Subject: Arc welding robot on a stand, with its wire supply on board

Hello,

We make small arc welding cells and sell them through dealers to fabrication shops. We want our own six-axis arc welding robot on a floor stand, carrying its torch, wire feeder and wire spool. We expect to sell 500 a year.

It must carry 5 kg at the flange, with the load's centre up to 80 mm in front of the flange and 80 mm to its side. Reach is 1,412 mm, from the vertical axis to the wrist centre. The base axis should turn at least 135° each way. The three main axes need at least 130°/s and the wrist axes 300°/s. It should return to a taught point within ±0.1 mm, from whichever side it comes.

The robot's foot should stand at least 450 mm above the floor, on a stand no more than 550 mm square, held by M16 floor anchors. With its welding gear, the whole should stay under 210 kg.

The tool flange is ISO 9409-1-40-4-M6. Spools are to EN ISO 544, 270 mm across, up to 103 mm wide and 15 kg full. The torch welds at 200 A for half the time. Our controller and the power source stand apart; the controller drives 230 V servo motors and takes their positions over RS-422.

Cells run at 5 to 40 °C among spatter and dust: IP54 for the body, IP65 for the wrist. If the control fails at full speed, mechanical stops must catch the main axes. A dealer's fitter must be able to change a motor or the whole wrist on site and restore the zero positions without measuring the arm.

We machine, weld, fold sheet and assemble in house. Foundries, forges, moulders, gear cutters, heat treaters and electronics firms are within reach.

Regards,
Head of product

**Design reasoning**

**What the load asks of six axes**

The reach fixes the links. I set the shoulder 180 mm forward of the vertical axis, make the link arm 600 mm long, and run the forearm 120 mm above the elbow with 620 mm to the wrist centre. That gives 180 + 600 + √(620² + 120²) = 1,412 mm. The flange lies 115 mm further on.

The shoulder, A2, works hardest, with the arm level and stretched. I estimate 12 kg for the link arm, 14 kg for the elbow with its drives, 7 kg for the feeder and its deck, and 8.5 kg for forearm and wrist. The holding torque is 9.81 × (12×0.3 + 14×0.6 + 7×0.6 + 8.5×0.95 + 5×1.415) = 308 N m, before cables, and about 320 with the forearm tipped so that the feeder swings outward. A 141:1 cycloidal reducer rated 412 N m holds that. Its motor gives 4.9 × 141 × 0.8 = 553 N m, so the reducer is the limit.

Two layout questions hang on this sum. A full spool on the elbow would add 15 × 9.81 × 0.6 = 88 N m and use up nearly all of the 412, so the spool rides on the rotating column and only the feeder sits on the arm. Moving the 4.6 kg elbow motor back to the shoulder, with a parallel linkage, would save 4.6 × 9.81 × 0.6 = 27 N m. I don't need that, and the linkage would bring more joints with play. The elbow motor stays on its own axis, and there is no counterbalance.

The elbow, A3, holds about 9.81 × (8.5×0.35 + 5×0.815) = 69 N m, or about 80 with the feeder leaning forward, against a rated 173. The load's centre lies up to √(195² + 80²) = 211 mm from the wrist centre, so the load asks 5 × 9.81 × 0.211 = 10.3 N m of A5's 15, and 5 × 9.81 × 0.08 = 3.9 of A6's 7. A4 is worst with the wrist bent square: the load then stands 211 mm off its axis and asks 10.3 N m of 20.

A1 carries no weight in its turning direction, only inertia, about 40 kg m² at full stretch. Its motor rides on the column, so the 41:1 reducer alone would act as 40:1 and give 4.9 × 40 × 0.8 = 157 N m. A spur pair of 24 and 64 teeth ahead of it raises the ratio to 107 and the torque to the reducer's rating, so 154°/s is reached in about 0.26 s. The motor stands upright on the column, 66 mm off the axis.

**A forearm that turns on its own bearings**

The simplest A4 joint hangs the forearm on the output bearing of its strain wave reducer. That bearing is rated for a tilting moment of 187 N m, and the elbow at peak torque can put about 330 into the joint. So the forearm gets two ball bearings, 6813 and 6814, 60 mm apart on a hollow steel axle. Each sees roughly 330 / 0.06 = 5.5 kN. A slender tube inside the axle brings only torque and thrust to the reducer.

The wrist's wires pass through the middle of this joint, so the A4 motor sits beside the axis and drives by a short belt. The A5 and A6 motors lie across the hollow forearm, 129 and 234 mm behind the wrist centre, each with a belt on its own side. A5 drives an 80:1 reducer beside one cheek of the fork. A6 enters through the other cheek, turns the corner in a mitre pair and drives a 50:1 reducer behind the flange.

**Getting cables round a turning column**

Motor, resolver, gas and weld leads all cross A1. The bundle is 31 mm across and the reducers have no bore that would pass it, so it runs in a rolling loop inside the drum round the base. The room there is 204 mm high. A sleeved bundle wants a bend radius of 128 mm, thus 256 mm of height, and loses. The cables lie greased and only slackly tied, so each bends by itself. Above the column they run in a conduit up the outside of the link arm. The weld lead is 50 mm² for 200 × √0.5 = 141 A steady. Feeder case, spool, hub and conduit are plastic, the live wire guide stands in insulating bushes, and a 10 mm² conductor bonds base, column, link arm and elbow housing.

**Stopping it, and what that does to the base**

A run-on of A1 at full speed carries ½ × 40 × 2.69² = 145 J. Two 40 × 35 mm polyurethane buffers, each rated 150 J, stand on a steel block at the rear of the base, and a 42CrMo4 lug on the column's rim meets one of them. I estimate a force of 14 kN and about 170 MPa in the base's rear post, more at its root, so the base is ductile iron.

At 168 mm radius the blow puts 2.35 kN m into the stand, or 2.7 kN sideways on each leg, and slowing the overhanging arm adds about 0.6 kN. Taken as a cantilever 458 mm long, a 60 × 60 × 4 mm tube sees about 135 MPa across its corners, which S235 bears. The root of the post, the legs' welds, the foot plates and the anchors still have to be worked out for a full-speed blow before release.

**How the pieces are made**

Column, link arm, elbow housing, forearm and swing housing are A356 sand castings. At 500 a year patterns and core boxes suit them, and column, link arm and forearm have rooms wider than their mouths, which rules out a die's solid cores. In return they need draft on both sides of a parting, 3 mm of stock on machined faces and core openings that later serve as bores. The link arm is a closed box, 71 × 104 mm at mid-length, with walls of about 10 mm.

The stand is sawn tube and laser-cut plate, welded. The drum covers are rolled 1.5 mm sheet in three panels that slide out between the foot bolts. The connector box is folded from 4 mm sheet so that sockets and screws thread straight into it. Spur gears are case-hardened 16MnCr5; splined shafts are 42CrMo4. Motors, reducers, belts, bevel gears, feeder and torch are bought. Motor pilots and reducer outputs seal on O-rings, since the main gears run in oil.

**Assembly and service**

It goes together from the floor up: stand, base, column, link arm, elbow, forearm, wrist, torch and feeder, then the cable set into open clamps, the covers, and last the stop lug, which hangs in front of the drum. The main motors unbolt from outside, and the wrist motors come out under their covers. A key through a capped hole on top of the forearm reaches the A4 screws, so forearm and wrist slide off the axle as one; their harness comes out on its socket plate. For zeroing, A1 to A5 have gauge cartridges whose pins find a notch across the joint. A6 is turned to its two marks until a ground 3 mm pin, which comes with the robot, drops through the tool flange into the reducer's case. The flange is screwed on with that pin in place, so that the two holes line up.

**Against the brief**

- 5 kg at the stated offsets: met; A2 is closest, with about 320 of 412 N m before cables.
- Reach: met, 1,412 mm.
- Base axis: met, ±155°. In a cell, torch, hose and stand narrow the ranges of the bare robot.
- Speed: met by ratio; the slowest main axes make 154°/s and the slowest wrist axis 343°/s, against 130 and 300 asked. At 6,000 rpm the gearing would allow at least 255 and 393.
- Return within ±0.1 mm: to be tested from one side, missed from both. Play in A1's gears and spline gives (0.12/48 + 0.05/9) / 40 × 1,412 = 0.28 mm at full reach. Seams must be taught and approached from the same side. Taking up that play wouldn't be enough, since a cycloidal reducer's own lost motion, usually up to an arcminute, can add 0.00029 × 1,412 = 0.41 mm. A1 needs an angle sensor on the column itself, for the controller to steer by; what the other axes and their reducers add has to be measured.
- Foot height and floor space: met, 500 mm and 470 mm square, on four M16 anchors.
- Mass: not shown yet. 127 + 46 + 12 = 185 kg, or 198 with a full spool, is partly estimated and leaves only 12 kg below the 210, so a complete robot has to be weighed, with oil and cables.
- Flange and spool: met, with four M6 on a 40 mm circle and a 50 mm hub for spools up to 103 mm wide. A 15 kg spool puts about 0.8 kN sideways and a pull of about 0.7 kN on each of the bracket's two M10 screws.
- Welding current: to be tested. The lead runs at 2.8 A/mm², but it warms its neighbours in the conduit.
- Controller: to be tested. The motors are for 230 V, and a board in the connector box reads their resolvers and answers over RS-422.
- IP54 and IP65: IP54 missed at the drum, the rest to be tested. The drum itself has only brushes, foam and a rubber boot against spatter. Brushes don't keep out splashed water, so for IP54 it needs a lip seal against the column, which isn't in the model yet.
- 5 to 40 °C: to be tested. The forearm's 0.04 mm grip on its bearings is gone at about 65 °C.
- Stops at full speed: A1 missed, since a full spool adds about 2 kg m² and so 7 J, and the spinning motor and gears about 15 J, which takes the blow to 167 J, past its buffer's 150 J. A2 and A3 missed: their small pads hold only a braked overrun or a run-on at jogging speed. After a harder blow, pads are renewed and castings and gears checked. All three axes need larger buffers, and A2 and A3 stouter lugs, worked out for a full-speed run-on with the motor still pushing; that costs range, of which A1 has 20° a side to spare. The larger buffers, the stouter lugs, A1's angle sensor, the drum's lip seal and the arm's lock named below aren't drawn yet, and the robot can't be released without them.
- Service on site: met for the wrist, its motors, the motor of A1 and the zeros of all six axes. Missed for the motors of A2 and A3: the brake goes with the motor, so the arm must be propped before either comes off. A lock must therefore come with the robot that ties link arm to column and elbow housing to link arm at whatever angle a dead motor has left them, with margin over the 320 and 80 N m they hold. Set by eye on its two marks, A6 would miss the wish for all six, and the screws between reducer case and swing housing alone would leave 0.2 mm at 24 mm radius, or 0.5° either way, from one wrist to the next. So a pin sets the tool flange to the case, and a dowel clocks the case to the swing housing. Each has 0.02 mm of play either way, which makes about 0.1° together.
- 500 a year: the processes suit it, but the capacity isn't shown. It means two robots a working day, against which our hours for machining, welding and assembly and the foundry's output have to be worked out.

The other weak spot is the rolling loop. I estimate bends of 54 to 57 mm at worst, where the stiffest cable wants 58, so it misses. Either that cable gives way to one that allows 54 mm, or the drum grows taller; then the loop's life has to be tested.

design.py (build123d, millimetres) builds the pieces and their assembly, and ends with product, the parts list, where each made piece names the folder of its shop programs. Part 1 of 5:

FILE: design.py
"""Six-axis arc welding robot, 5 kg payload and 1,412 mm reach, on its stand, with torch, wire feeder and spool.

Each link is drawn in a frame of its own: x across, y backward, z up, with the link arm upright and the forearm level.
"""
import math
from bisect import bisect
from contextlib import contextmanager
from functools import cache
from itertools import accumulate
from types import SimpleNamespace as Sizes

from build123d import *


X, Y, Z, ZERO = Vector(1, 0, 0), Vector(0, 1, 0), Vector(0, 0, 1), Vector(0, 0, 0)
UP = (Align.CENTER, Align.CENTER, Align.MIN)

# ---------------------------------------------------------------- Axes
FOOT_Z, SHOULDER_Y, SHOULDER_Z = 500, -180, 400
LINK_L, ELBOW_RISE, FOREARM_L, FLANGE_L = 600, 120, 620, 115
SHOULDER = Vector(0, SHOULDER_Y, SHOULDER_Z)
POSE = {"A1": 6, "A2": -129, "A3": 125, "A4": 5, "A5": 35, "A6": 13}
# The software limits of the bare robot. In a cell they are narrowed for the torch, its hose and the stand
RANGE = {"A1": (-155, 155), "A2": (-180, 65), "A3": (-15, 158), "A4": (-350, 350), "A5": (-130, 130), "A6": (-350, 350)}
SPEED = {"A1": 154, "A2": 154, "A3": 228, "A4": 343, "A5": 384, "A6": 721}
OVERRUN = 1.5  # from a software limit of A2, A3 or A5 to its buffer
ZEROING = {"A2": -140, "A3": 50}  # the axes are zeroed with the forearm upright and the others at 0

# ---------------------------------------------------------------- Standard parts
PITCH = {3: 0.5, 4: 0.7, 5: 0.8, 6: 1, 8: 1.25, 10: 1.5, 12: 1.75, 16: 2}
CLEAR = {3: 3.4, 4: 4.5, 5: 5.5, 6: 6.6, 8: 9, 10: 11, 12: 13.5, 16: 17.5}
CAP_HEAD = {3: (5.5, 2.5), 4: (7, 3), 5: (8.5, 4), 6: (10, 5), 8: (13, 6), 10: (16, 8), 12: (18, 10), 16: (24, 14)}  # ISO 4762: head, key
BUTTON_HEAD = {3: (5.7, 1.65, 2), 4: (7.6, 2.2, 2.5), 6: (10.5, 3.3, 4)}  # ISO 7380: head, height, key
BEARINGS = {"688": (8, 16, 5), "628": (8, 24, 8), "6002": (15, 32, 9), "6805": (25, 37, 7), "6813": (65, 85, 10), "6814": (70, 90, 10)}
KEYS = {"Motor key": (6, 25), "Wheel key": (6, 20)}  # DIN 6885 A: width, length
FINE = 1  # pitch of plug, gauge and socket threads
SLIP, TIGHT = 0.04, 0.02  # play of a pilot and grip of a press fit, both on the shaft
RING_GRIP, RING_PLAY = 0.006, 0.01  # of a ball bearing: an inner ring that turns is tight (k5), the ring that stands slides (g6 or H7)
HOUSING_GRIP = {"6805": 0.02, "6813": 0.04, "6814": 0.04}  # outer rings that turn in aluminium stay tight when warm (P7); these bearings have C3 clearance
DOWEL_PLAY = 0.1  # in the hole that takes the free end of a clocking dowel
END_PLAY = 0.05  # of a bearing ring that is held between two shoulders
RUBBER_GRIP = 0.5  # a side, of rubber caps and grommets
STOCK = 3  # on cast faces that are machined
BUFFER = Sizes(d=20, h=10, m=6, stud=8)
# O-rings of the oil rooms, squeezed by a quarter: in a step round each motor's pilot, and in a groove against each reducer's output
MOTOR_RING = Sizes(cord=1.5, width=2.1, depth=1.15)
OUTPUT_RING = Sizes(cord=2, width=3, depth=1.5, bores={"A1": 106, "A2": 38, "A3": 38})
MARK = Sizes(d=2, depth=1.5)  # zero marks
GAUGE = Sizes(m=8, thread=5, spot=14, lengths={"Zero gauge": 23, "Long zero gauge": 59, "Short zero gauge": 5})  # cartridges for the zeroing probe
NOTCH = Sizes(depth=1, length=6)  # the 90 degree groove that a cartridge's pin finds
BOND = Sizes(m=8, thread=8, collar=4, spot=18)  # studs of the protective bonding
CAP_FLANGE = 1.75  # a side, of the rubber caps

# ---------------------------------------------------------------- Bought drives, built to the robot maker's order
MAIN_MOTOR = Sizes(square=100, flange=12, pcd=115, m=8, pilot=95, pilot_l=3, shaft=19, shaft_l=40, body=135, cap=83, length=178, socket=72, journal=25, bearing=47)
ELBOW_MOTOR = Sizes(square=90, flange=10, pcd=100, m=6, pilot=80, pilot_l=3, shaft=19, shaft_l=40, body=132, cap=80, length=169, socket=62, journal=25, bearing=47)
WRIST_MOTOR = Sizes(square=50, flange=5, pcd=58, m=3, pilot=30, pilot_l=2.5, shaft=8, shaft_l=11, body=54, cap=34, length=68, socket=59, journal=10, bearing=19)
SHAFT_SHOULDER, KEY_MIDDLE, SOCKET_PITCH, WRIST_SOCKET_PITCH = 4, 19, 28, 16
MOTOR_SEAL = Sizes(od=35, width=7, z=-5)  # shaft seal DIN 3760 of the three motors that face an oil room
MAIN_REDUCER = Sizes(od=159, flange=24, pcd=146, n=16, m=6, body=133, spigot=22, ring=38, out=118, out_z=44, out_pcd=92, out_n=12, sun=-20, sun_l=40)
ELBOW_REDUCER = Sizes(od=115, flange=20, pcd=104, n=12, m=5, body=92, spigot=18, ring=28, out=80, out_z=34, out_pcd=58, out_n=8, sun=1, sun_l=30)
A4_REDUCER = Sizes(od=95, flange=8, pcd=84, n=12, body=74, depth=25.5, out=62, out_z=19, out_pcd=46, out_n=8, bore=21, shaft=26, end=34, end_z=-31.5, end_pcd=27.5)
A5_REDUCER = Sizes(od=64, length=18, pcd=56, n=6, spigot=46, spigot_l=2, out=44, out_pcd=34, out_m=4, recess=20)
A6_REDUCER = Sizes(od=56, length=39, pcd=48, n=6, spigot=38, spigot_l=3, out=36, out_pcd=17, out_m=3, recess=10)
A5_INPUT_BEARING = Sizes(bore=12, od=18, width=4, z=-0.8)
# the dowel that clocks each output to its link, in the output's face
A4_DOWEL_ANGLE, A6_DOWEL_R, MAIN_DOWEL, WRIST_DOWEL = 22.5, 14.5, Sizes(d=6, sunk=8), Sizes(d=3, sunk=5)
A6_CASE_DOWEL = Vector(A6_REDUCER.pcd / 2, 0, 0)  # clocks the case of the A6 reducer to the swing housing
A6_PIN = Sizes(d=3.02, r=22, angle=70, deep=3)  # reamed holes in tool flange and reducer case, for the 3 mm setting pin of A6; the torch bracket leaves them free
RATIO = {"A1": 41, "A2": 141, "A3": 103, "A4": 50, "A5": 80, "A6": 50}
SPLINE = Sizes(module=1, teeth=18, length=18, stem=15, lead=2.5, backlash=0.1, floating_backlash=0.05)
SPUR = Sizes(module=1.5, pinion=24, wheel=64, width=18, z=304, backlash=0.06, seat=20, hub=32)  # first stage of A1; the backlash of both gears bears centres 0.16 short
BEVEL = Sizes(module=1, teeth=20, toe=7, web=9, back=18, hub=16, shim=0.5)  # mitre pair of A6
BELT = Sizes(pitch=3, width=9, back=0.8, land=0.38, tooth=1.1)  # HTD 3M
PULLEY = Sizes(teeth=24, length=12.5, middle=6.5, web=8, head=10)
BELT_TEETH, A4_PULLEY_TEETH = {"A4": 62, "A5": 110, "A6": 180}, 44
SHAFT_FLAT = 3  # from the axis of an 8 mm shaft to its flat

# ---------------------------------------------------------------- Stand
STAND = Sizes(top=370, t=12, leg=60, leg_wall=4, rail=40, rail_wall=3, rail_z=140, foot=120, foot_t=10, foot_at=175, anchor=38, vent=5, knob=(-171, 80))
ADAPTER = Sizes(w=286, t=20, screws=85)
STAND_Z = FOOT_Z - ADAPTER.t
LEG_L, RAIL_L, LEG_AT = STAND_Z - STAND.t - STAND.foot_t, STAND.top - 2 * STAND.leg, (STAND.top - STAND.leg) / 2

# ---------------------------------------------------------------- Base
BASE = Sizes(foot=290, foot_t=12, bolts=122, spot=28, dowels=110, dowel_depth=14, dowel_slot=11, floor_r=143.5, floor_z=28, seat_z=192, pedestal_r=87, hollow_r=60, web_z=142, sump_z=162, post_w=144, post_r=133, post_draft=1.1, pad_y=152, pad_stock=5.7)
BASE_WINDOW = Sizes(x=-5, z=60, w=84, h=50, r=16, depth=32)
DRUM = Sizes(r=143.6, t=1.5, low=14.5, step=192.5, top=231, seam=48, gap=0.3, span=147, band_span=168.2, screw_z=21, front_screws=(-33, 0, 33), side_screws=(60, 92, 123), mark=20, mark_z=226)
POST_SEAL = Sizes(t=12, w=12, y=123)  # foam on both sides of the post, which the side covers' edges squeeze by a third
A1_STOP = Sizes(half_angle=17, wall_angle=11.5, inner=136, wall=139.6, back=145, corner=6.2, top=231, seat=8, screws=(38, 141.5), gauge_y=144.5, foot=100, play=0.4, slot=18)
A1_BUFFER = Sizes(d=40, h=35, m=6, stud=8, r=168, z=211)
BOX = Sizes(half=112, back=285, low=16, high=186, t=4, r=4, flange=136, screw_x=127, cover_t=1.5, fix_x=56, fix_z=(28, 172))
BOARD = Sizes(w=168, h=70, t=1.6, hole_x=79, hole_y=30, z=143, standoff=12)
MOTOR_SOCKET = Sizes(y=236, z=128, flange=(43, 93), cut=(35, 65), holes=(32, 83), pitch=(4.7, 6))  # heavy-duty housing, size 10 B, with 6 x 7 crimp contacts
CABLE_ENTRY = Sizes(x=-3, z=63, w=98, h=58, t=17, seat=12.5)  # on the same cut-out, size 10 B
# thread, collar, nose, length of the nose
SOCKETS = {"M12 socket": (12, 15, 12, 10), "M17 socket": (16, 22, 17, 14), "Feeder socket": (16, 22, 17, 14), "M23 socket": (20, 26, 23, 14), "Gas socket": (12, 17, 11, 14), "Weld socket": (20, 30, 24, 14)}
# kind, wall, y, z
BOX_SOCKETS = {"data": ("M17 socket", -1, 240, 150), "probe": ("M12 socket", -1, 240, 110), "feed": ("Feeder socket", 1, 258, 56), "gas": ("Gas socket", 1, 236, 32),
               "weld": ("Weld socket", -1, 240, 50)}

# ---------------------------------------------------------------- Conduit and its holders
CONDUIT_BORE = 31.2  # corrugated conduit of size 40 to EN 61386
LOOP_D, LOOP_R = 31, 120  # the cables of the rolling loop, and their lane in the drum
HOLDERS = {"Conduit holder": Sizes(bore=42, wall=3, width=26, height=30, m=6), "Loop holder": Sizes(bore=LOOP_D, wall=2.5, width=22, height=26, m=6), "Lead holder": Sizes(bore=12, wall=2, width=12, height=13, m=4)}
HOLDER_SEAT = 4  # under the screw's head
CONDUIT_CLIP = Sizes(angle=-83, z=285, bore=45, t=1.5, width=10, screw_z=241, screws=(0, 60))  # guides the conduit round the front of the column
LINER_T = 4

# ---------------------------------------------------------------- Rotating column
COLUMN = Sizes(r=155, under=232, deck=255, top=328, well=112, well_z=260, hub_r=76, seat_x=-51, motor_x=52, lug_x=-77, gauge_x=-54, lug_y=-95, pad_z=243, pad_y=(2, 52))
DISC_PROFILE = [(0, 226.5), (155, 226.5), (155, 251), (153.5, 254), (150, 255.5), (138, 259), (0, 259)]
HUB_PROFILE = [(0, 250), (106, 250), (106, 256), (86, 263), (80, 273), (75, 331), (0, 335)]
HUB_TAIL_PROFILE, HUB_TAIL_Y = [(0, 250), (64, 250), (64, 259), (58, 268), (54, 330), (0, 333)], 55
BARREL_PROFILE = [(0, -54), (81, -54), (82, -33), (87, -31), (88, 0), (87, 17), (84, 25), (77, 31), (66, 33), (0, 33)]
FILLER_RIB = Sizes(w=16, outline=[(72, 140), (94, 140), (95, 152), (86.5, 170), (72, 170)])  # radius, angle from the rear
MOTOR_BOSS = Sizes(pcd=136, profile=[(0, 22), (11, 22), (10.4, 41), (8.5, 43), (0, 43)])
STRUT_FOOT = (0, -50, 270)
STRUT_ROWS = [(-15, -62, 34, -54, 48, 3.5), (40, -58, 31, -50, 40, 3.5), (90, -60, 33, -47, 31, 3.5), (150, -70, 52, -45, 24, 3.5)]
STRUT_ROOM = Sizes(x=-8, half=22, outline=[(-40, 268), (-72, 272), (-116, 316), (-116, 336), (-88, 346), (-84, 316), (-68, 300), (-40, 300)])
A1_FILLER = Sizes(angle=160, z=314)  # filled to this hole, the spur pair dips in the oil
A1_MOTOR_ANGLE, PINION_POCKET = 108, 46
CABLE_SLOT = Sizes(r=110, angle=38, toe=12, length=92, width=42)
BOOT = Sizes(bore=32, t=2.5, flange=4, rim=6, slope=38, ahead=12, neck=28)  # it shuts the slot round the cables
LOOP_HOLDS = Sizes(base=(120, 138), column=(119, 92), deck=(120, -28), sunk=7.5, toe=5)  # radius and angle; the upper holder is sunk and turned out, into line with the loop
GEAR_COVER = Sizes(t=14, r=73, pad=MAIN_MOTOR.square + 4, screws=[(60, -25), (-60, -25), (0, -65), (58, 30), (-52, 42), (36, 80), (-14, 99)], seat=4, dowels=[(65, 2), (-65, 2)])
STOP_LUG = Sizes(w=20, notch=20.2, out=-175, back=-149, low=203, high=252, sunk=13, buffer_y=-163, buffer_z=216)

# ---------------------------------------------------------------- Link arm: z, outer and inner side, front, back, fullness
LINK_ROWS = [(-72, -143, -81, -72, 72, 4), (55, -156, -82, -70, 70, 4), (135, -169, -91, -63, 63, 3.4), (230, -175, -99, -56, 56, 3), (325, -175, -104, -52, 52, 3),
             (435, -171, -104, -50, 50, 3), (535, -162, -103, -54, 54, 3.4), (658, -151, -103, -58, 58, 4)]
LINK_ENDS = dict(start=(72, -104, -88, 1.5), end=(58, -130, -107, 1.5))
LINK_ROOM = [(20, -138, -117, -36, 36, 2.5), (75, -149, -110, -54, 54, 3), (135, -159, -102, -52, 52, 3), (230, -165, -109, -45, 45, 3), (325, -165, -114, -41, 41, 3),
             (435, -161, -114, -39, 39, 3), (535, -151, -115, -36, 36, 3), (590, -141, -116, -22, 22, 2.5)]
LINK = Sizes(face=-83, faced=180, skirt=8, hub_r=74.5, web=-110, pocket=110, top_face=-90, top_faced=112, top_r=52, top_web=-109, top_pocket=76, lug_w=30,
             holder_faced=46, holders=[(-173, 175), (-175, 470)])
# the buffer's place; the lug's machined tip, and its inner and outer radius
A2_BUFFER, A3_BUFFER = Sizes(x=-66, r=104, tip=-55.5, lug=(92, 116)), Sizes(x=-62, r=70, tip=-51, lug=(60, 90))
LUG_FACED = 46

# ---------------------------------------------------------------- Arm housing: y, underside, top, left, right, fullness
ARM = Sizes(seam=-68, faced=110, rear=66, seat_x=-60, motor_x=22, plate_y=18, deck_z=180, socket_x=-58, socket_y=42, deck_screws=(28, -25, 5),
            lug_x=-73, gauge_x=-49.5, gauge_r=74, nose_y=-77)
ARM_ROWS = [(-72, 68, 172, -52, 52, 2), (-40, 62, 173, -53, 53, 2.6), (5, 46, 176, -54, 54, 4), (35, 43, 176, -54, 54, 4.5), (70, 43, 176, -54, 54, 4.5)]
NECK_ROWS = [(-76.5, -20, 20, -31, 4, 3), (-55, -44, 44, -34, 12, 3.5), (-20, -60, 60, -37, 26, 4), (20, -61, 64, -43, 38, 4), (60, -58, 63, -46, 45, 4), (100, -54, 58, -44, 44, 4)]
HOOD_ROWS = [(63, 43, 176, -54, 54, 4.5), (85, 44, 174, -53, 53, 4.5), (100, 47, 169, -50, 50, 4.2), (110, 56, 158, -42, 42, 3.8), (114, 70, 144, -30, 30, 3.5)]
HOOD_ROOM = [(36, 49, 170, -48, 48, 4.5), (63, 47, 172, -50, 50, 4.5), (85, 48, 170, -49, 49, 4.5), (98, 51, 165, -46, 46, 4.2), (106, 58, 156, -40, 40, 3.8), (110, 71, 143, -29, 29, 3.5)]
HOOD_SCREWS, HOOD_SEAT = [(30, 168), (-30, 168), (41, 62), (-41, 62)], 78
ARM_POCKET = Sizes(half=44, low=73, high=163, slot=29, floor=51, r=10.5)
ARM_SOCKETS = [("M23 socket", 94), ("M12 socket", 117), ("M12 socket", 134), ("M12 socket", 151)]
SOCKET_PLATE = Sizes(z=122, w=40, h=90, r=4, window=(23, 78, 6.5), screws=(16, 39))
A4_PLATE = Sizes(half=42, low=76, tongue=26, screws=(34, 91))
TUBE_BRIDGE = Sizes(t=6, low=107, high=160, screws=(34, 147), dowels=(23, 153))
PLATE_T, BELT_TAKE_UP = 3, 3
GUIDE_TUBE = Sizes(d=19, bore=15, thread=20, collar=24, head=4, flats=22, washer=1.5, length=99)
LEAD_HOLDERS = {"side": (Vector(-42, -38, 62), -X, Vector(0, -1, -0.6)), "neck": (Vector(11, -61, 20), -Y, Vector(1, 0, -0.45))}  # seat, way out, way of the A3 leads

# ---------------------------------------------------------------- Forearm and wrist, about the wrist centre
FOREARM_END = FOREARM_L + ARM.seam - 0.5
FOREARM_ROWS = [(-36, -55, 55, -36, 36, 4), (80, -55, 55, -39, 39, 4), (150, -55, 55, -42, 42, 4), (290, -55, 55, -45, 45, 4), (420, -54, 54, -49, 49, 3), (555, -52, 52, -52, 52, 2)]
FOREARM_ENDS = dict(start=(36, -22, 22, 4))
FOREARM_ROOM = [(92, -28, 28, -32, 32, 4), (150, -28, 28, -35, 35, 4), (295, -29, 29, -38, 38, 4), (345, -46, 46, -40, 40, 3.6), (420, -48, 48, -43, 43, 3), (452, -47.5, 47.5, -43.5, 43.5, 2.7)]
FORK = Sizes(gap=30, floor=35, wall=16, face=45, crotch=84, corner=8.5, cap=55, cover_end=296, web_y=455, web_back=464, web_d=55, throat=34)
# The forearm turns on two ball bearings, on a hollow axle of the arm housing: they take its tilting moment, 330 N m at most, with 6 kN each of the 11.5 that they bear.
# A slender tube within the axle brings only torque and thrust to the A4 reducer
A4_BEARINGS = {"6813": 468, "6814": 528}  # y of the shoulder
A4_AXLE = Sizes(pilot=96, rim=93, flange=14, hub=77, room=68, bore=58, skirt=95)
DRIVE_TUBE = Sizes(d=28, bore=24, rear=66, rear_t=5, pilot_l=2.5, front=56, front_t=8, key_hole=7.5)
GAUGE_PAD = Sizes(w=9, l=14, foot=48, top=54, faced=20)  # it lifts the notch of A4 to 1 under its cartridge
ACCESS = Sizes(d=40, at=Vector(0, 418, 44), boss=9)  # a key reaches the A4 screws here, so that forearm and wrist come off as one
TRAY = Sizes(r=25, waist=18, bay=29, bay_l=84, corner=5.5, window=54, window_l=56)
COVER = Sizes(rubber=1, gasket=0.8, seat=48.5, recess=51.5, half=16, screws=[(38, 25), (181.5, 28), (286, 22)])
TIE_POST = Sizes(y=289, z=-6, l=60)
MOTOR_PLATE = Sizes(l=80, w=56, screw_y=34, screw_z=22)
SWING = Sizes(r=32, left=-12, right=29, neck=56, end=-62, chamber=28, passage=22, relief=34, bearing_y=-36, gauge_y=32)
WRIST_SEAL = Sizes(bore=28, width=4)  # shaft seal outside the support bearing
A5_STOP = Sizes(pin=10, d=25, length=2 * FORK.gap)  # a polyurethane sleeve on a pin across the fork
TRUNNION = Sizes(flange=48, pcd=39, spigot=30)
FLANGE = Sizes(d=50, pcd=40, bore=25, bore_l=9, pin=6, l=14)  # ISO 9409-1-40-4-M6

# ---------------------------------------------------------------- Welding gear
BRACKET = Sizes(t=12, r=12, top=-2, bottom=-26, right=23, left=-68, reach=146, screws=(-112, -136))
TORCH = Sizes(x=-112, z=-14, d=26, neck=14, bend=45, roll=14, bend_r=40, corner=-183, straight=153, nozzle=17, nozzle_l=66)
CLAMP = Sizes(half=23, out=-138, rear=-102, chamfer=9, slit=2, seat=13, screw_x=-131, screws=(-113, -135), pin_y=-140, pin_in=2)
DECK = Sizes(t=4, r=5, left=-76, right=63, front=-55, rear=184, low=75, skirt=50, ear=-136, ear_y=138)
FEEDER = Sizes(left=-80, right=58, front=-60, rear=170, low=192, top=326, chamfer=27, feet=[(-66, -40), (-66, 100), (40, 150), (-30, 150)], outlet=(38, 296))
CONDUIT_BLOCK = Sizes(at=Vector(-117, 162, 144), width=36, depth=50)  # high enough to clear the link arm with A3 on its buffer
SPOOL = Sizes(y=290, z=355, x=209, d=270, w=94, bore=52, wound=165)
SPOOL_HUB = Sizes(d=50, widest=103)  # for spools to EN ISO 544: bore 50.5 or more, 103 wide at most
SPOOL_BRACKET_T = 10
SPOOL_BRACKET = [(-14, 232.5), (85, 232.5), (326, 321), (326, 388), (272, 421), (230, 421), (218, 365), (62, 262), (-14, 258)]  # a drum cover slides out under its foot
GUIDE_ARM = Sizes(t=6, r=6, w=36, y=250, low=371, top=550, reach=238, eye=207, screws=(383, 408))
INSULATOR = Sizes(bore=10.2, neck=14, flange=28, t=2)  # two bushes keep the live wire guide off the guide arm


# ================================================================ Places and features
def polar(r, angle, z=0):
    return Vector(r * math.cos(math.radians(angle)), r * math.sin(math.radians(angle)), z)


def facing(at, way, across=None):
    """The plane at a point that looks along way."""
    way = Vector(way).normalized()
    across = Vector(across) if across is not None else Y if abs(way.X) > 0.9 else X
    return Plane(Vector(at), x_dir=across - way * across.dot(way), z_dir=way)


def aim(at, way, across=None):
    return Location(facing(at, way, across))


def bolt_circle(at, way, pcd, count, start=None):
    """Points evenly round an axis; half a step off the plane's x unless start says otherwise."""
    start = 180 / count if start is None else start
    return [facing(at, way).from_local_coords(polar(pcd / 2, start + 360 * k / count)) for k in range(count)]


def corners(at, way, half_x, half_y):
    return [facing(at, way).from_local_coords((a * half_x, b * half_y, 0)) for a, b in ((1, 1), (-1, 1), (-1, -1), (1, -1))]


def rod(at, way, d, length, mode=Mode.ADD):
    with Locations(*[aim(p, way) for p in (at if isinstance(at, list) else [at])]):
        Cylinder(d / 2, length, align=UP, mode=mode)


def drill(at, way, d, depth):
    rod(at, way, d, depth, Mode.SUBTRACT)


def tap(at, way, m, depth, pitch=None):
    """A blind thread, with its drilled hole three pitches deeper."""
    pitch = pitch or PITCH[m]
    drill(at, way, m, depth)
    drill(at, way, m - pitch, depth + 3 * pitch)


def turn(profile, at=ZERO, way=Z, mode=Mode.ADD):
    """Revolves a profile of (radius, distance along way)."""
    plane = facing(at, way)
    with BuildSketch(Plane(plane.origin, x_dir=plane.x_dir, z_dir=-plane.y_dir)) as half:
        Polygon(*profile, align=None)
    revolve(half.sketch, Axis(plane.origin, plane.z_dir), mode=mode)


def ridged(body, pull, *ends, draft=1.05):
    """Draft for flat ends that lie along the pull: each, given as a point on the parting and its way out, falls away to both sides."""
    with BuildPart() as drafted:
        add(body)
        for at, way in ends:
            for lean in (pull, -pull):
                split(bisect_by=facing(at, way + lean * math.tan(math.radians(draft))), keep=Keep.BOTTOM)
    return drafted.part


def cast_round(profile, at, way, pull):
    """A round body whose axis lies in the parting."""
    with BuildPart() as body:
        turn(profile, at, way)
    add(ridged(body.part, pull, (at + way * profile[0][1], -way), (at + way * profile[-1][1], way)))


def seat(at, way, d, depth, lead=0.6):
    """A locating bore with its lead-in."""
    turn([(0, 0), (d / 2 + lead, 0), (d / 2, lead), (d / 2, depth), (0, depth)], at, way, Mode.SUBTRACT)


def sealed_seat(at, way, m, deeper=1):
    """The pilot bore of a motor, with the step of its O-ring."""
    seat(at, way, m.pilot, m.pilot_l + deeper, MOTOR_RING.cord)
    drill(at, way, m.pilot + 2 * MOTOR_RING.width, MOTOR_RING.depth)


def ring_groove(at, way, axis):
    inner = OUTPUT_RING.bores[axis] / 2
    turn([(inner, 0), (inner + OUTPUT_RING.width, 0), (inner + OUTPUT_RING.width, OUTPUT_RING.depth), (inner, OUTPUT_RING.depth)], at, way, Mode.SUBTRACT)


def block(x, y, z, mode=Mode.ADD):
    with Locations((sum(x) / 2, sum(y) / 2, sum(z) / 2)):
        Box(abs(x[1] - x[0]), abs(y[1] - y[0]), abs(z[1] - z[0]), mode=mode)


def pad(plane, w, h, r, length, draft=0, mode=Mode.ADD):
    """A round-cornered pad or pocket, drafted if it is cast."""
    with BuildSketch(plane) as outline:
        RectangleRounded(w, h, r)
    extrude(outline.sketch, amount=length, taper=draft, mode=mode)


def hexagon(at, way, flats, length, mode=Mode.SUBTRACT):
    with BuildSketch(facing(at, way)) as outline:
        RegularPolygon(flats / 2, 6, major_radius=False)
    extrude(outline.sketch, amount=length, mode=mode)


def d_bore(at, way, depth):
    """The bore of a hub on an 8 mm shaft with a flat."""
    with BuildSketch(facing(at, way)) as outline:
        Circle(WRIST_MOTOR.shaft / 2 + TIGHT)
        with Locations((SHAFT_FLAT + TIGHT, 0)):
            Rectangle(4, 10, align=(Align.MIN, Align.CENTER), mode=Mode.SUBTRACT)
    extrude(outline.sketch, amount=depth, mode=Mode.SUBTRACT)


def shaft_flat(z0, z1):
    block((SHAFT_FLAT, 5), (-5, 5), (z0, z1), Mode.SUBTRACT)


def key_place(shaft, key, z):
    """The floor of a DIN 6885 keyseat."""
    return facing((shaft / 2 - KEYS[key][0] / 2 - 0.5, 0, z), X, Z)


def keyseat_floor(shaft, key, z):
    with BuildSketch(key_place(shaft, key, z)) as outline:
        SlotOverall(KEYS[key][1], KEYS[key][0])
    return outline.sketch


def keyseat(shaft, key, z):
    extrude(keyseat_floor(shaft, key, z), amount=KEYS[key][0], mode=Mode.SUBTRACT)


def keyway_top(shaft, key):
    return shaft / 2 + KEYS[key][0] / 2 - 0.2


def keyway(shaft, key, z0, z1):
    block((0, keyway_top(shaft, key)), (-KEYS[key][0] / 2, KEYS[key][0] / 2), (z0, z1), Mode.SUBTRACT)


def fold(plane, middle, t, r, width):
    """Sheet of thickness t, bent at right angles along a middle line, with inside radius r."""
    points = [Vector(p) for p in middle]
    ways = [(b - a).normalized() for a, b in zip(points, points[1:])]
    sides = [Z.cross(w) * (t / 2) for w in ways]
    shifts = [sides[0], *(a + b for a, b in zip(sides, sides[1:])), sides[-1]]
    with BuildSketch(plane) as edge:
        Polygon(*[p - s for p, s in zip(points, shifts)], *[p + s for p, s in zip(points, shifts)][::-1], align=None)
        for p, s, a, b in zip(points[1:], shifts[1:], ways, ways[1:]):
            inward = s * a.cross(b).Z
            fillet(edge.vertices().sort_by_distance(p + inward)[0], r)
            fillet(edge.vertices().sort_by_distance(p - inward)[0], r + t)
    extrude(edge.sketch, amount=width, dir=plane.z_dir)


def tooth_flank(module, teeth, backlash, tip=1.0, root=1.25):
    """(radius, half the tooth's angle) up a 20 degree involute flank."""
    pitch, pressure = module * teeth / 2, math.radians(20)
    base, low, high = pitch * math.cos(pressure), pitch - root * module, pitch + tip * module
    involute = lambda r: math.tan(a := math.acos(min(base / r, 1))) - a
    start = max(base, low)
    radii = [low] * (low < base) + [start + (high - start) * (k / 4) ** 1.5 for k in range(5)]
    return [(r, math.degrees((math.pi * module / 2 - backlash) / (2 * pitch) + involute(pitch) - involute(r))) for r in radii]


def gear_outline(module, teeth, backlash, z=0, tip=1.0, root=1.25):
    flank, step = tooth_flank(module, teeth, backlash, tip, root), 360 / teeth
    edges = []
    for k in range(teeth):
        rising, falling = ([polar(r, k * step + s * a, z) for r, a in flank] for s in (-1, 1))
        for side in (rising, falling):
            edges += [Edge.make_line(*side[:2])] * (len(side) > 5) + [Edge.make_spline(side[-5:])]
        edges.append(Edge.make_three_point_arc(rising[-1], polar(flank[-1][0], k * step, z), falling[-1]))
        edges.append(Edge.make_three_point_arc(falling[0], polar(flank[0][0], (k + 0.5) * step, z), polar(flank[0][0], (k + 1) * step - flank[0][1], z)))
    return Face(Wire(edges))


SPLINE_TIP = SPLINE.module * (SPLINE.teeth + 2) / 2


def spline_teeth(end, sense, backlash):
    """The teeth on a shaft along z, from its end onward, with their lead-in."""
    with BuildPart() as teeth:
        extrude(gear_outline(SPLINE.module, SPLINE.teeth, backlash, end), amount=SPLINE.length, dir=Z * sense)
        turn([(SPLINE_TIP - SPLINE.lead, 0), (SPLINE_TIP + 1, 0), (SPLINE_TIP + 1, SPLINE.lead + 1)], Z * end, Z * sense, Mode.SUBTRACT)
    return teeth.part


# ================================================================ Sculpted bodies
def section(x, y0, y1, z0, z1, n, slope):
    """The outline across X at x, widest on the parting z = 0. n: 2 an ellipse, 4 nearly square. Both halves lean in by slope, the draft."""
    y, half, edges = (y0 + y1) / 2, (y1 - y0) / 2, []
    for high in (z1, z0):
        lean = min(slope * abs(high), 0.6 * half)
        turns = [k * math.pi / 200 for k in range(201)]
        rise = [abs(math.sin(t)) ** (2 / n) if 0 < k < 200 else 0 for k, t in enumerate(turns)]
        fine = [(x, y + (half - lean * r) * math.copysign(abs(math.cos(t)) ** (2 / n), math.cos(t)), high * r) for t, r in zip(turns, rise)]
        run = [0, *accumulate(math.dist(a, b) for a, b in zip(fine, fine[1:]))]
        spots = [(bisect(run, s := run[-1] * k / 12) - 1, s) for k in range(1, 12)]
        between = [Vector(fine[i]) + (Vector(fine[i + 1]) - Vector(fine[i])) * ((s - run[i]) / (run[i + 1] - run[i])) for i, s in spots]
        ways = [Vector(0, -lean, way * high).normalized() * (run[-1] / 12) for way in (1, -1)]
        edges.append(Edge.make_spline([Vector(fine[0]), *between, Vector(fine[-1])], ways, parameters=list(range(13)), scale=False))
    return Wire(edges)


def barrel_end(row, way, radius, tip0, tip1, power):
    """Rows that close an end round a joint's axis, while the two sides draw in to tip0 and tip1."""
    x, y0, y1, z0, z1, n = row
    drawn = lambda f: 1 - (1 - math.sqrt(1 - f * f) ** power) ** (1 / power)
    heights = (0.12, 0.2, 0.3, 0.4, 0.5, 0.6, 0.7, 0.8, 0.87, 0.93, 0.97, 0.99, 1)
    return [(x + way * radius * (1 - math.sqrt(1 - f * f)), y0 + (tip0 - y0) * drawn(f) / drawn(heights[0]), y1 + (tip1 - y1) * drawn(f) / drawn(heights[0]), z0 * f, z1 * f, n) for f in heights]


def even(rows, step):
    """Rows at even steps, on curves that pass through the given ones and never overshoot them."""
    steps = [math.hypot(b[0] - a[0], max(abs(v - u) for u, v in zip(a[1:5], b[1:5]))) for a, b in zip(rows, rows[1:])]
    rates = [[(v - u) / h for u, v in zip(a, b)] for a, b, h in zip(rows, rows[1:], steps)]
    slopes = [rates[0], *([2 * p * q / (p + q) if p * q > 0 else 0 for p, q in zip(a, b)] for a, b in zip(rates, rates[1:])), rates[-1]]
    out, count = [], max(round(sum(steps) / step), 12)
    for i in range(count):
        s, k = i * sum(steps) / (count - 1), 0
        while k < len(steps) - 1 and s > steps[k]:
            s, k = s - steps[k], k + 1
        t, h = s / steps[k], steps[k]
        out.append([(1 + 2 * t) * (1 - t) ** 2 * a + t * (1 - t) ** 2 * h * p + t * t * (3 - 2 * t) * b + t * t * (t - 1) * h * q for a, b, p, q in zip(rows[k], rows[k + 1], slopes[k], slopes[k + 1])])
    return out


def sculpt(rows, at, start=None, end=None, step=20, draft=1.5):
    """A smooth solid along the plane's x through rows (x, y0, y1, z0, z1, n); it parts on the plane."""
    if start:
        rows = barrel_end(rows[0], 1, *start) + rows[1:]
    if end:
        rows = rows[:-1] + barrel_end(rows[-1], -1, *end)[::-1]
    return Solid.make_loft([at * section(*row, math.tan(math.radians(draft))) for row in even(rows, step)])


def pitch_radius(teeth):
    return teeth * BELT.pitch / (2 * math.pi)


def belt_centres(belt, first, second):
    """Centre distance of two pulleys, from the teeth of all three."""
    free = BELT.pitch * (belt - (first + second) / 2)
    return (free + math.sqrt(free ** 2 - 8 * (pitch_radius(first) - pitch_radius(second)) ** 2)) / 4


# ================================================================ Places that two pieces share
A1_MOTOR_AT = polar(SPUR.module * (SPUR.pinion + SPUR.wheel) / 2, A1_MOTOR_ANGLE, COLUMN.top + GEAR_COVER.t)
A1_OUT_Z = BASE.seat_z + MAIN_REDUCER.out_z
A2_SEAT, A2_MOTOR_AT, A2_OUT_X = SHOULDER + X * COLUMN.seat_x, SHOULDER + X * COLUMN.motor_x, COLUMN.seat_x - MAIN_REDUCER.out_z
A3_OUT_X = ARM.seat_x - ELBOW_REDUCER.out_z
A4_OUT_Y = ARM.seam - 3
A4_SEAT = Vector(0, A4_OUT_Y + A4_REDUCER.out_z, ELBOW_RISE)
A4_INPUT = A4_SEAT - Y * A4_REDUCER.end_z
A4_MOTOR_Z = ELBOW_RISE - belt_centres(BELT_TEETH["A4"], A4_PULLEY_TEETH, PULLEY.teeth)
A4_BELT_ROOM = Vector(0, ARM.plate_y, A4_MOTOR_Z + 4)
WRIST_DRIVES = {axis: (side, belt_centres(BELT_TEETH[axis], PULLEY.teeth, PULLEY.teeth)) for axis, side in (("A5", -1), ("A6", 1))}  # side of the belt, y of the motor
PULLEY_X = FORK.floor + PLATE_T
A5_BEARING_X = SWING.right - WRIST_SEAL.width - BEARINGS["6805"][2]
FOOT_DOWELS = [X * BASE.dowels, X * -BASE.dowels]
# Three panels, each narrow enough to slide out between the foot's bolts: strips (from, to, low, high) and screws, in degrees from the front, and the way out
DRUM_PANELS = {"Front": Sizes(strips=[(-DRUM.seam, DRUM.seam, DRUM.low, DRUM.top)], screws=DRUM.front_screws, marks=[DRUM.mark], middle=0, out=-Y),
               **{name: Sizes(strips=[(*sorted((s * (DRUM.seam + DRUM.gap), s * end)), low, high) for end, low, high in ((DRUM.span, DRUM.low, DRUM.step), (DRUM.band_span, DRUM.step, DRUM.top))],
                              screws=[s * a for a in DRUM.side_screws], marks=[], middle=s * (2 * DRUM.seam + DRUM.gap), out=Vector(s, -0.37, 0)) for name, s in (("Left", -1), ("Right", 1))}}
DRUM_SCREW_WAYS = [polar(1, a - 90) for panel in DRUM_PANELS.values() for a in panel.screws]
STOP_SCREWS = [Vector(s * A1_STOP.screws[0], A1_STOP.screws[1], BASE.seat_z - A1_STOP.slot) for s in (1, -1)]
STOP_SIDES = [(polar(1, 90 - s * A1_STOP.half_angle), polar(s, -s * A1_STOP.half_angle)) for s in (1, -1)]  # along a buffer's face, and its way out
A1_BUFFERS = [(along * A1_BUFFER.r - way * A1_BUFFER.h + Z * A1_BUFFER.z, way) for along, way in STOP_SIDES]
BOX_SCREWS = [Vector(s * BOX.fix_x, BASE.pad_y, z) for s in (1, -1) for z in BOX.fix_z]
BOX_COVER_SCREWS = [Vector(s * BOX.screw_x, BOX.back, z) for s in (1, -1) for z in BOX.fix_z]
BOARD_POSTS = corners((0, BASE.pad_y + BOX.t, BOARD.z), Y, BOARD.hole_x, BOARD.hole_y)
MOTOR_SOCKET_AT = Vector(BOX.half, MOTOR_SOCKET.y, MOTOR_SOCKET.z)
EARTH_SCREW = Vector(BOX.half - BOX.t, 186, 165)
MOTOR_SOCKET_SCREWS = corners(MOTOR_SOCKET_AT, X, MOTOR_SOCKET.holes[0] / 2, MOTOR_SOCKET.holes[1] / 2)
GEAR_COVER_SCREWS, GEAR_COVER_DOWELS = ([Vector(x, y, COLUMN.top) for x, y in spots] for spots in (GEAR_COVER.screws, GEAR_COVER.dowels))
FLOOR_HOLDER, UNDER_HOLDER, DECK_HOLDER = polar(*LOOP_HOLDS.base, BASE.floor_z), polar(*LOOP_HOLDS.column, COLUMN.under + LOOP_HOLDS.sunk), polar(*LOOP_HOLDS.deck, COLUMN.deck)
BOOT_LAND = facing(polar(CABLE_SLOT.r, CABLE_SLOT.angle, COLUMN.deck), Z, polar(1, CABLE_SLOT.angle - 90 - CABLE_SLOT.toe))
BOOT_NECK = Pos(BOOT.ahead, 0, 0) * Rot(0, 90 - BOOT.slope, 0)  # as the land sees it
ENTRY_AT = Vector(CABLE_ENTRY.x, BASE.pad_y + BOX.t, CABLE_ENTRY.z)
ENTRY_SCREWS = corners(ENTRY_AT, Y, MOTOR_SOCKET.holes[1] / 2, MOTOR_SOCKET.holes[0] / 2)
LUG_SCREW, NOTCH_RELIEFS = Vector(0, COLUMN.lug_y, (COLUMN.under + STOP_LUG.high) / 2), [Vector(s * (STOP_LUG.w / 2 - 2), COLUMN.lug_y - 1.5, COLUMN.under) for s in (1, -1)]
SPOOL_PAD_SCREWS = [Vector(COLUMN.r, y, COLUMN.pad_z) for y in COLUMN.pad_y]
GUIDE_ARM_SCREWS = [Vector(COLUMN.r, GUIDE_ARM.y, z) for z in GUIDE_ARM.screws]
DECK_SCREWS = [Vector(s * ARM.deck_screws[0], y, ARM.deck_z) for s in (1, -1) for y in ARM.deck_screws[1:]]
A4_PLATE_SCREWS, BRIDGE_SCREWS, BRIDGE_DOWELS = ([Vector(s * x, ARM.plate_y, z) for s in (1, -1)] for x, z in (A4_PLATE.screws, TUBE_BRIDGE.screws, TUBE_BRIDGE.dowels))
SOCKET_PAD = Vector(ARM.socket_x + PLATE_T, ARM.socket_y, SOCKET_PLATE.z)
SOCKET_PLATE_SCREWS = corners(SOCKET_PAD, X, *SOCKET_PLATE.screws)
OUTPUT_DOWELS = {"A1": Vector(MAIN_REDUCER.out_pcd / 2, 0, A1_OUT_Z), "A2": Vector(A2_OUT_X, MAIN_REDUCER.out_pcd / 2, 0), "A3": Vector(A3_OUT_X, 0, LINK_L - ELBOW_REDUCER.out_pcd / 2),
                 "A4": bolt_circle(Y * (FOREARM_L + A4_OUT_Y), -Y, A4_REDUCER.out_pcd, 1, A4_DOWEL_ANGLE)[0]}
A4_FLANGE = A4_SEAT - Y * A4_REDUCER.flange
*WEB_SCREWS, WEB_DOWEL = bolt_circle(Y * FORK.web_back, -Y, A4_REDUCER.out_pcd, A4_REDUCER.out_n)
A5_STOP_Y = (SWING.neck + A5_STOP.d) / 2 / math.sin(math.radians(RANGE["A5"][1] + OVERRUN))  # the swing housing's neck meets the sleeve at both ends of A5
CLIP_WAY = polar(1, CONDUIT_CLIP.angle)
CLIP_SCREW = CLIP_WAY * COLUMN.r + Z * CONDUIT_CLIP.screw_z
TORCH_PIN = Vector(TORCH.x, CLAMP.pin_y, TORCH.z + CLAMP.half)
A4_SCREW_RELIEFS = [p for p in bolt_circle((0, ARM.plate_y, A4_MOTOR_Z), Y, WRIST_MOTOR.pcd, 4) if p.Z < A4_MOTOR_Z]
FEEDER_SCREWS = [Vector(x, y, ARM.deck_z) for x, y in FEEDER.feet]
BLOCK_SCREWS = [Vector(CONDUIT_BLOCK.at.X, CONDUIT_BLOCK.at.Y + s * 12, ARM.deck_z) for s in (1, -1)]
FLANGE_PIN = Vector(0, 0, -FLANGE.pcd / 2)
BRACKET_SCREWS = [p for p in bolt_circle(ZERO, Y, FLANGE.pcd, 4) if p.Z < 0]
CLAMP_JOINT_SCREWS = [Vector(BRACKET.left, y, TORCH.z) for y in BRACKET.screws]
CLAMP_SCREWS = [Vector(CLAMP.screw_x, y, TORCH.z) for y in CLAMP.screws]
FILLER_WAY = Vector(0, -1, 1).normalized()
# The main gears are filled with oil last, and the wrist's with grease; neither is a piece
# filler and drain of each gear room: mouth, way out, length of the thread, length of the passage
OIL_PORTS = {"base": [(Vector(0, -85, BASE.sump_z + 5), -Y, 11, 30)],
             "column": [(polar(77, A1_FILLER.angle, A1_FILLER.z), polar(1, A1_FILLER.angle), 11, 26), (SHOULDER + FILLER_WAY * 96, FILLER_WAY, 11, 40), (SHOULDER + Vector(0, -1, -2).normalized() * 88, Vector(0, -1, -2).normalized(), 11, 32)],
             "arm": [(Vector(-14, 0, -76), -Z, 11, 48), (Vector(-14, 61, 0), Y, 11, 34)],
             "swing": [(Vector(6, SWING.r, 0), Y, 11, 21)]}
# Two marks face each other across each joint with the link arm upright and the other axes square or straight: place, way out
ZERO_MARKS = {"column": [(polar(COLUMN.r, DRUM.mark - 90, 237), polar(1, DRUM.mark - 90)), (SHOULDER + Vector(-46, -81.5, 0), -Y)],
              "link": [(Vector(-88, -LINK.hub_r, 0), -Y), (Vector(-93, LINK.top_r - 0.5, LINK_L), Y)],
              "arm": [(Vector(-55, ELBOW_REDUCER.od / 2, 0), Y), (Vector(-52.5, ARM.seam + 5, ELBOW_RISE), -X)],
              "forearm": [(Vector(-52.5, FOREARM_END - 5, 0), -X), (Vector(FORK.floor, 0, 34.5), Z)],
              "swing": [(Vector(SWING.right - 4, 0, SWING.r), Z)], "flange": [(Vector(FLANGE.d / 2, 0, 2 - FLANGE.l), X)]}


def ray(angle):
    """The way from a level axis, counted from the rear upward."""
    return Vector(0, math.cos(math.radians(angle)), math.sin(math.radians(angle)))


# The probe pushes a cartridge's pin across the joint and finds the notch in the next link. A6 is brought near by its two marks, on the flange and on the reducer's rim beside it, and set by a pin through both.
# axis: link, cartridge, seat, way out
A2_GAUGE_RAY, A3_GAUGE_RAY, LONG_GAUGE = ray(180 + ZEROING["A2"]), ray(-ZEROING["A3"]), GAUGE.lengths["Long zero gauge"]
GAUGES = {"A1": ("column", "Zero gauge", Vector(0, A1_STOP.gauge_y, COLUMN.deck), Z),
          "A2": ("column", "Long zero gauge", SHOULDER + A2_GAUGE_RAY * A2_BUFFER.r + X * (COLUMN.gauge_x + LONG_GAUGE), X),
          "A3": ("arm", "Long zero gauge", A3_GAUGE_RAY * ARM.gauge_r + X * (ARM.gauge_x + LONG_GAUGE), X),
          "A4": ("arm", "Short zero gauge", Vector(0, ARM.nose_y, ARM.deck_z), Z),
          "A5": ("forearm", "Short zero gauge", Vector(FORK.floor, SWING.gauge_y, 0), X)}
# axis: middle, way out, way along; in the stop block, the link arm's two lugs, the forearm and the swing housing
NOTCHES = {"A1": (Vector(0, A1_STOP.gauge_y, A1_STOP.top), Z, Y), "A2": (Vector(A2_BUFFER.tip, 0, A2_BUFFER.r), X, Z), "A3": (Vector(A3_BUFFER.tip, 0, LINK_L - ARM.gauge_r), X, Z),
           "A4": (Vector(0, FOREARM_L + ARM.nose_y, GAUGE_PAD.top), Z, Y), "A5": (Vector(SWING.right, SWING.gauge_y, 0), X, Y)}
# bonding studs: link, seat, way out. The one on the foot takes the 16 mm2 earth lead from the controller
BONDS = {"foot": ("base", Vector(-92, 132, BASE.foot_t + 2), Z), "base": ("base", polar(112, 48, BASE.floor_z), Z), "column": ("column", polar(132, 74, DISC_PROFILE[-1][1] - 2), Z),
         "link": ("link", Vector(-137, 54, 230), Y), "arm": ("arm", Vector(4, 59, 20), Y)}


def cover_screws(x):
    return [Vector(x, y, s * z) for y, z in COVER.screws for s in (1, -1)]


def motor_plate_screws(side, y):
    return corners((side * FORK.floor, y, 0), X, MOTOR_PLATE.screw_y, MOTOR_PLATE.screw_z)


def stop_plane(centre, angle, sense, reach, thick):
    """Where a stop lug stands, looking to the left: beside a ray about a level axis, one buffer and half a lug away from it, less what its draft takes."""
    return facing(centre + ray(angle) * reach + ray(angle + 90) * sense * (LINK.lug_w / 2 + BUFFER.h + thick / 2 - 1.2), -X, ray(angle))


# ================================================================ Stand
def make_stand_top():
    with BuildPart() as top:
        pad(Plane.XY, STAND.top, STAND.top, 6, STAND.t)
        drill(corners(ZERO, Z, ADAPTER.screws, ADAPTER.screws), Z, CLEAR[12], STAND.t)
        drill(Vector(STAND.knob), Z, 10, STAND.t)  # M10, for the knob that clamps the bonding lead
    return top.part


def square_tube(size, wall, length):
    with BuildPart() as tube:
        with BuildSketch():
            RectangleRounded(size, size, 2 * wall)
            RectangleRounded(size - 2 * wall, size - 2 * wall, wall, mode=Mode.SUBTRACT)
        extrude(amount=length)
        drill((size / 2, 0, length / 2), -X, STAND.vent, wall)  # vent for welding
    return tube.part


def make_stand_leg():
    return square_tube(STAND.leg, STAND.leg_wall, LEG_L)


def make_stand_rail():
    return square_tube(STAND.rail, STAND.rail_wall, RAIL_L)


def make_stand_foot():
    with BuildPart() as foot:
        pad(Plane.XY, STAND.foot, STAND.foot, 8, STAND.foot_t)
        drill((STAND.anchor, STAND.anchor, 0), Z, CLEAR[16], STAND.foot_t)
    return foot.part


def make_adapter_plate():
    with BuildPart() as plate:
        pad(Plane.XY.offset(-ADAPTER.t), ADAPTER.w, ADAPTER.w, 6, ADAPTER.t)
        drill(corners(ZERO, Z, BASE.bolts, BASE.bolts), -Z, 16, ADAPTER.t)  # M16, robot
        drill(corners(ZERO, Z, ADAPTER.screws, ADAPTER.screws), -Z, 12, ADAPTER.t)  # M12, stand
        drill(FOOT_DOWELS, -Z, 10, ADAPTER.t)
    return plate.part


# ================================================================ Base
@cache
def base_casting():
    with BuildPart() as casting:
        pad(Plane.XY.offset(-STOCK), BASE.foot, BASE.foot, 8, STOCK + BASE.foot_t + 2, draft=1.5)
        # floor of the cable room, and the pedestal with its oil sump
        top, sump = BASE.seat_z + STOCK, MAIN_REDUCER.body / 2 - STOCK
        turn([(0, 5), (BASE.floor_r, 5), (BASE.floor_r, BASE.foot_t + 2), (BASE.floor_r - 0.3, BASE.floor_z), (BASE.pedestal_r + 8, BASE.floor_z), (BASE.pedestal_r + 2, BASE.floor_z + 2),
              (BASE.pedestal_r, BASE.floor_z + 8), (BASE.pedestal_r - 3, top), (sump, top), (sump - 1.5, BASE.sump_z + 4), (sump - 5, BASE.sump_z), (0, BASE.sump_z)])
        # rear post: it carries the connector box and the A1 stop
        with BuildSketch(Plane.XY.offset(-STOCK)):
            with Locations((0, BASE.pad_y + BASE.pad_stock)):
                Rectangle(BASE.post_w, 60, align=(Align.CENTER, Align.MAX))
            Circle(BASE.post_r - 1, mode=Mode.SUBTRACT)
        extrude(amount=top + STOCK, taper=BASE.post_draft)
    return casting.part


def base_core():
    with BuildPart() as core:
        turn([(0, -40), (BASE.hollow_r - 2, -40), (BASE.hollow_r, -STOCK), (BASE.hollow_r - 3, BASE.web_z - 10), (BASE.hollow_r - 6, BASE.web_z - 3), (BASE.hollow_r - 13, BASE.web_z), (0, BASE.web_z)])
    return core.part


def stop_slot():
    with BuildSketch(Plane.XY.offset(BASE.seat_z - A1_STOP.slot)) as floor:
        with Locations((0, A1_STOP.inner + 2)):
            RectangleRounded(A1_STOP.foot + A1_STOP.play, 52, 11)
    return floor.sketch

def dowel_slot():
    """One dowel locates the foot; the other, in this slot, only clocks it."""
    with BuildSketch(facing(FOOT_DOWELS[1] + Z * BASE.dowel_depth, -Z)) as floor:
        SlotOverall(BASE.dowel_slot, 10 + SLIP)
    return floor.sketch


def make_base():
    with BuildPart() as base:
        add(base_casting())
        add(base_core(), mode=Mode.SUBTRACT)
        block((-200, 200), (-200, BASE.pad_y), (0, BASE.seat_z), Mode.INTERSECT)
        # foot
        drill(corners(Z * BASE.foot_t, Z, BASE.bolts, BASE.bolts), Z, BASE.spot, 3)
        drill(corners(ZERO, Z, BASE.bolts, BASE.bolts), Z, CLEAR[16], BASE.foot_t)
        deep = BASE.dowel_depth
        turn([(0, 0), (5, 0), (5, deep), (4.9, deep), (4.9, deep + 0.6), (CLEAR[6] / 2, deep + 1.2), (0, deep + 1.2)], FOOT_DOWELS[0], Z, Mode.SUBTRACT)  # reamed
        extrude(dowel_slot(), amount=deep, mode=Mode.SUBTRACT)
        drill(FOOT_DOWELS, Z, CLEAR[6], BASE.floor_z)  # vents
        # seat of the A1 reducer
        seat(Z * BASE.seat_z, -Z, MAIN_REDUCER.body, MAIN_REDUCER.spigot + 1, 1)
        tap(bolt_circle(Z * BASE.seat_z, Z, MAIN_REDUCER.pcd, MAIN_REDUCER.n), -Z, MAIN_REDUCER.m, 13)
        # post
        extrude(stop_slot(), amount=A1_STOP.slot, mode=Mode.SUBTRACT)
        tap(STOP_SCREWS, -Z, 10, 20)
        tap(BOX_SCREWS, -Y, 6, 12)
        pad(facing((BASE_WINDOW.x, BASE.pad_y, BASE_WINDOW.z), -Y), BASE_WINDOW.w, BASE_WINDOW.h, BASE_WINDOW.r, BASE_WINDOW.depth, mode=Mode.SUBTRACT)
        # drum cover, harness holder, oil drain
        for way in DRUM_SCREW_WAYS:
            tap(way * BASE.floor_r + Z * DRUM.screw_z, -way, 6, 11)
        tap(FLOOR_HOLDER, -Z, 6, 11)
        oil_ports("base")
        bond_seats("base")
    return base.part


def oil_ports(link):
    for mouth, way, thread, passage in OIL_PORTS[link]:
        drill(mouth + way, -way, 10, thread + 1)
        drill(mouth, -way, 10 - FINE, passage)


def zero_marks(link):
    for at, way in ZERO_MARKS[link]:
        drill(at + way, -way, MARK.d, MARK.depth + 1)


def gauge_seats(*axes):
    for _, kind, at, way in (GAUGES[axis] for axis in axes):
        drill(at, way, GAUGE.spot, 8)
        drill(at, -way, GAUGE.m, 8)  # fine thread
        drill(at, -way, GAUGE.m - FINE, GAUGE.lengths[kind] + 1)


def notch(axis):
    with BuildSketch(facing(*NOTCHES[axis])) as mouth:
        SlotCenterToCenter(NOTCH.length, 2 * NOTCH.depth)
    extrude(mouth.sketch, amount=-0.95 * NOTCH.depth, taper=45, mode=Mode.SUBTRACT)


def bond_seats(link):
    for on, at, way in BONDS.values():
        if on == link:
            tap(at, -way, BOND.m, 15)


def drum_arc(r, t, start, end, z0, z1):
    """A band about A1, between two angles from the front."""
    with BuildSketch(Plane.XZ.rotated((0, 0, start - 90))) as wall:
        Polygon((r, z0), (r + t, z0), (r + t, z1), (r, z1), align=None)
    revolve(wall.sketch, Axis.Z, end - start)


def drum_holes(panel):
    return [(a, DRUM.screw_z, CLEAR[6]) for a in panel.screws] + [(a, DRUM.mark_z, MARK.d) for a in panel.marks]


def drum_cover(panel):
    with BuildPart() as cover:
        for strip in panel.strips:
            drum_arc(DRUM.r, DRUM.t, *strip)
        for angle, z, d in drum_holes(panel):
            drill(polar(DRUM.r - 1, angle - 90, z), polar(1, angle - 90), d, 4)
    return cover.part


def make_front_drum_cover():
    return drum_cover(DRUM_PANELS["Front"])


def make_left_drum_cover():
    return drum_cover(DRUM_PANELS["Left"])


def make_right_drum_cover():
    return drum_cover(DRUM_PANELS["Right"])


def stop_outlines(corner=A1_STOP.corner):
    """The foot, which lies in a slot of the base's post, and above it the fin between the buffers, on a wall that closes the drum."""
    with BuildSketch(Plane.XY.offset(BASE.seat_z)) as foot:
        with Locations((0, BASE.pad_y)):
            Rectangle(A1_STOP.foot, 30, align=(Align.CENTER, Align.MAX))
        Circle(A1_STOP.inner, mode=Mode.SUBTRACT)
        fillet(foot.vertices(), 1)
    right, left = ([polar(A1_STOP.inner - 5, 90 - s * A1_STOP.wall_angle), polar(A1_STOP.back / math.cos(math.radians(A1_STOP.half_angle - A1_STOP.wall_angle)), 90 - s * A1_STOP.wall_angle),
                    *(along * r - way * A1_BUFFER.h for r in (A1_STOP.back, A1_BUFFER.r + A1_BUFFER.d / 2))] for s, (along, way) in zip((1, -1), STOP_SIDES))
    with BuildSketch(Plane.XY.offset(BASE.seat_z)) as fin:
        Polygon(*right, *left[::-1], align=None)
        Circle(A1_STOP.wall, mode=Mode.SUBTRACT)
        fillet([fin.vertices().sort_by_distance(side[2])[0] for side in (right, left)], corner)
        fillet(fin.vertices().group_by(Axis.Y)[-1], 2)
    return foot.sketch, fin.sketch


def make_stop_block():
    foot, fin = stop_outlines()
    with BuildPart() as stop:
        extrude(foot, amount=-A1_STOP.slot)
        extrude(fin, amount=A1_STOP.top - BASE.seat_z)
        drill(STOP_SCREWS, Z, CLEAR[10], A1_STOP.slot)
        drill([p + Z * A1_STOP.seat for p in STOP_SCREWS], Z, 17, A1_STOP.slot)
        for at, way in A1_BUFFERS:
            tap(at, -way, A1_BUFFER.m, A1_BUFFER.stud + 2)
        notch("A1")
    return stop.part


def box_middle():
    wall, floor, rim = BOX.half - BOX.t / 2, BASE.pad_y + BOX.t / 2, BOX.back - BOX.t / 2
    return Plane.XY.offset(BOX.low), [(-BOX.flange, rim), (-wall, rim), (-wall, floor), (wall, floor), (wall, rim), (BOX.flange, rim)], BOX.t, BOX.r


def make_connector_box():
    with BuildPart() as box:
        fold(*box_middle(), BOX.high - BOX.low)
        pad(facing(ENTRY_AT, -Y, Z), *MOTOR_SOCKET.cut, 2, BOX.t, mode=Mode.SUBTRACT)
        drill(ENTRY_SCREWS, -Y, 4, BOX.t)  # M4
        drill(BOX_SCREWS, Y, CLEAR[6], BOX.t)
        drill(BOARD_POSTS, -Y, 3, BOX.t)  # M3
        drill(BOX_COVER_SCREWS, -Y, 4, BOX.t)  # M4
        pad(facing(MOTOR_SOCKET_AT, -X), *MOTOR_SOCKET.cut, 2, BOX.t, mode=Mode.SUBTRACT)
        drill(MOTOR_SOCKET_SCREWS, -X, 4, BOX.t)  # M4
        drill(EARTH_SCREW, X, 4, BOX.t)  # M4
        for kind, wall, y, z in BOX_SOCKETS.values():
            drill((wall * BOX.half, y, z), X * -wall, SOCKETS[kind][0], BOX.t)  # fine threads
    return box.part


def box_cover_middle():
    t, front = BOX.cover_t, BASE.pad_y + 0.5
    low, high, back = BOX.low - 1.5 * t, BOX.high + 1.5 * t, BOX.back + t / 2
    return Plane.YZ.offset(-BOX.flange), [(front, low), (back, low), (back, high), (front, high)], t, t


def make_box_cover():
    with BuildPart() as cover:
        fold(*box_cover_middle(), 2 * BOX.flange)
        drill(BOX_COVER_SCREWS, Y, CLEAR[5], BOX.cover_t)
    return cover.part


def make_resolver_board():
    with BuildPart() as board:
        Box(BOARD.w, BOARD.h, BOARD.t, align=UP)
        drill(corners(ZERO, Z, BOARD.hole_x, BOARD.hole_y), Z, 3.2, BOARD.t)
    return board.part


# ================================================================ Rotating column
@cache
def column_casting():
    with BuildPart() as casting:
        cast_round(DISC_PROFILE, ZERO, Z, X)
        turn(HUB_PROFILE)
        turn(HUB_TAIL_PROFILE, Y * HUB_TAIL_Y)
        add(sculpt(STRUT_ROWS, facing(STRUT_FOOT, X, SHOULDER - Vector(STRUT_FOOT))))
        turn(BARREL_PROFILE, SHOULDER, X)
        pad(facing(SHOULDER + X * 30, X), MAIN_MOTOR.square + 10, MAIN_MOTOR.square + 10, 16, COLUMN.motor_x + STOCK - 30, draft=2)
        # rib on the barrel, the boss of the zeroing point behind it, and the filler's boss
        for way, length in ((-X, 54), (X, 19)):
            pad(facing(SHOULDER + Z * 86, way), 30, 27, 9, length, draft=1.5)
        for way, length in ((-X, -COLUMN.gauge_x), (X, GAUGES["A2"][2].X + STOCK)):
            pad(facing(SHOULDER + A2_GAUGE_RAY * (A2_BUFFER.r - 12), way, A2_GAUGE_RAY), 44, 20, 9, length, draft=1.5)
        turn([(0, 80), (14, 80), (12, 95), (0, 96)], SHOULDER, FILLER_WAY)
        with BuildSketch(facing(SHOULDER, X)):  # the boss runs out in a rib down the barrel's front
            Polygon(*[polar(r, angle) for r, angle in FILLER_RIB.outline], align=None)
        extrude(amount=FILLER_RIB.w / 2, both=True, taper=5)
        for at in bolt_circle(SHOULDER, X, MOTOR_BOSS.pcd, 4):  # bosses behind the corners of the motor's pad
            turn(MOTOR_BOSS.profile, at, X)
        # the two stops of A2
        for limit, sense in zip(RANGE["A2"], (-1, 1)):
            pad(stop_plane(SHOULDER, 180 + limit + sense * OVERRUN, sense, 93, 22), 50, 22, 5, -COLUMN.lug_x, draft=1.2)
            pad(stop_plane(SHOULDER, 180 + limit + sense * OVERRUN, sense, 93, 22).reverse(), 50, 22, 5, 11, draft=1.2)
        # seat of the spool bracket
        pad(facing((90, sum(COLUMN.pad_y) / 2, COLUMN.pad_z - 1), X), 82, 28, 5, COLUMN.r + STOCK - 90, draft=1.2)
    return casting.part
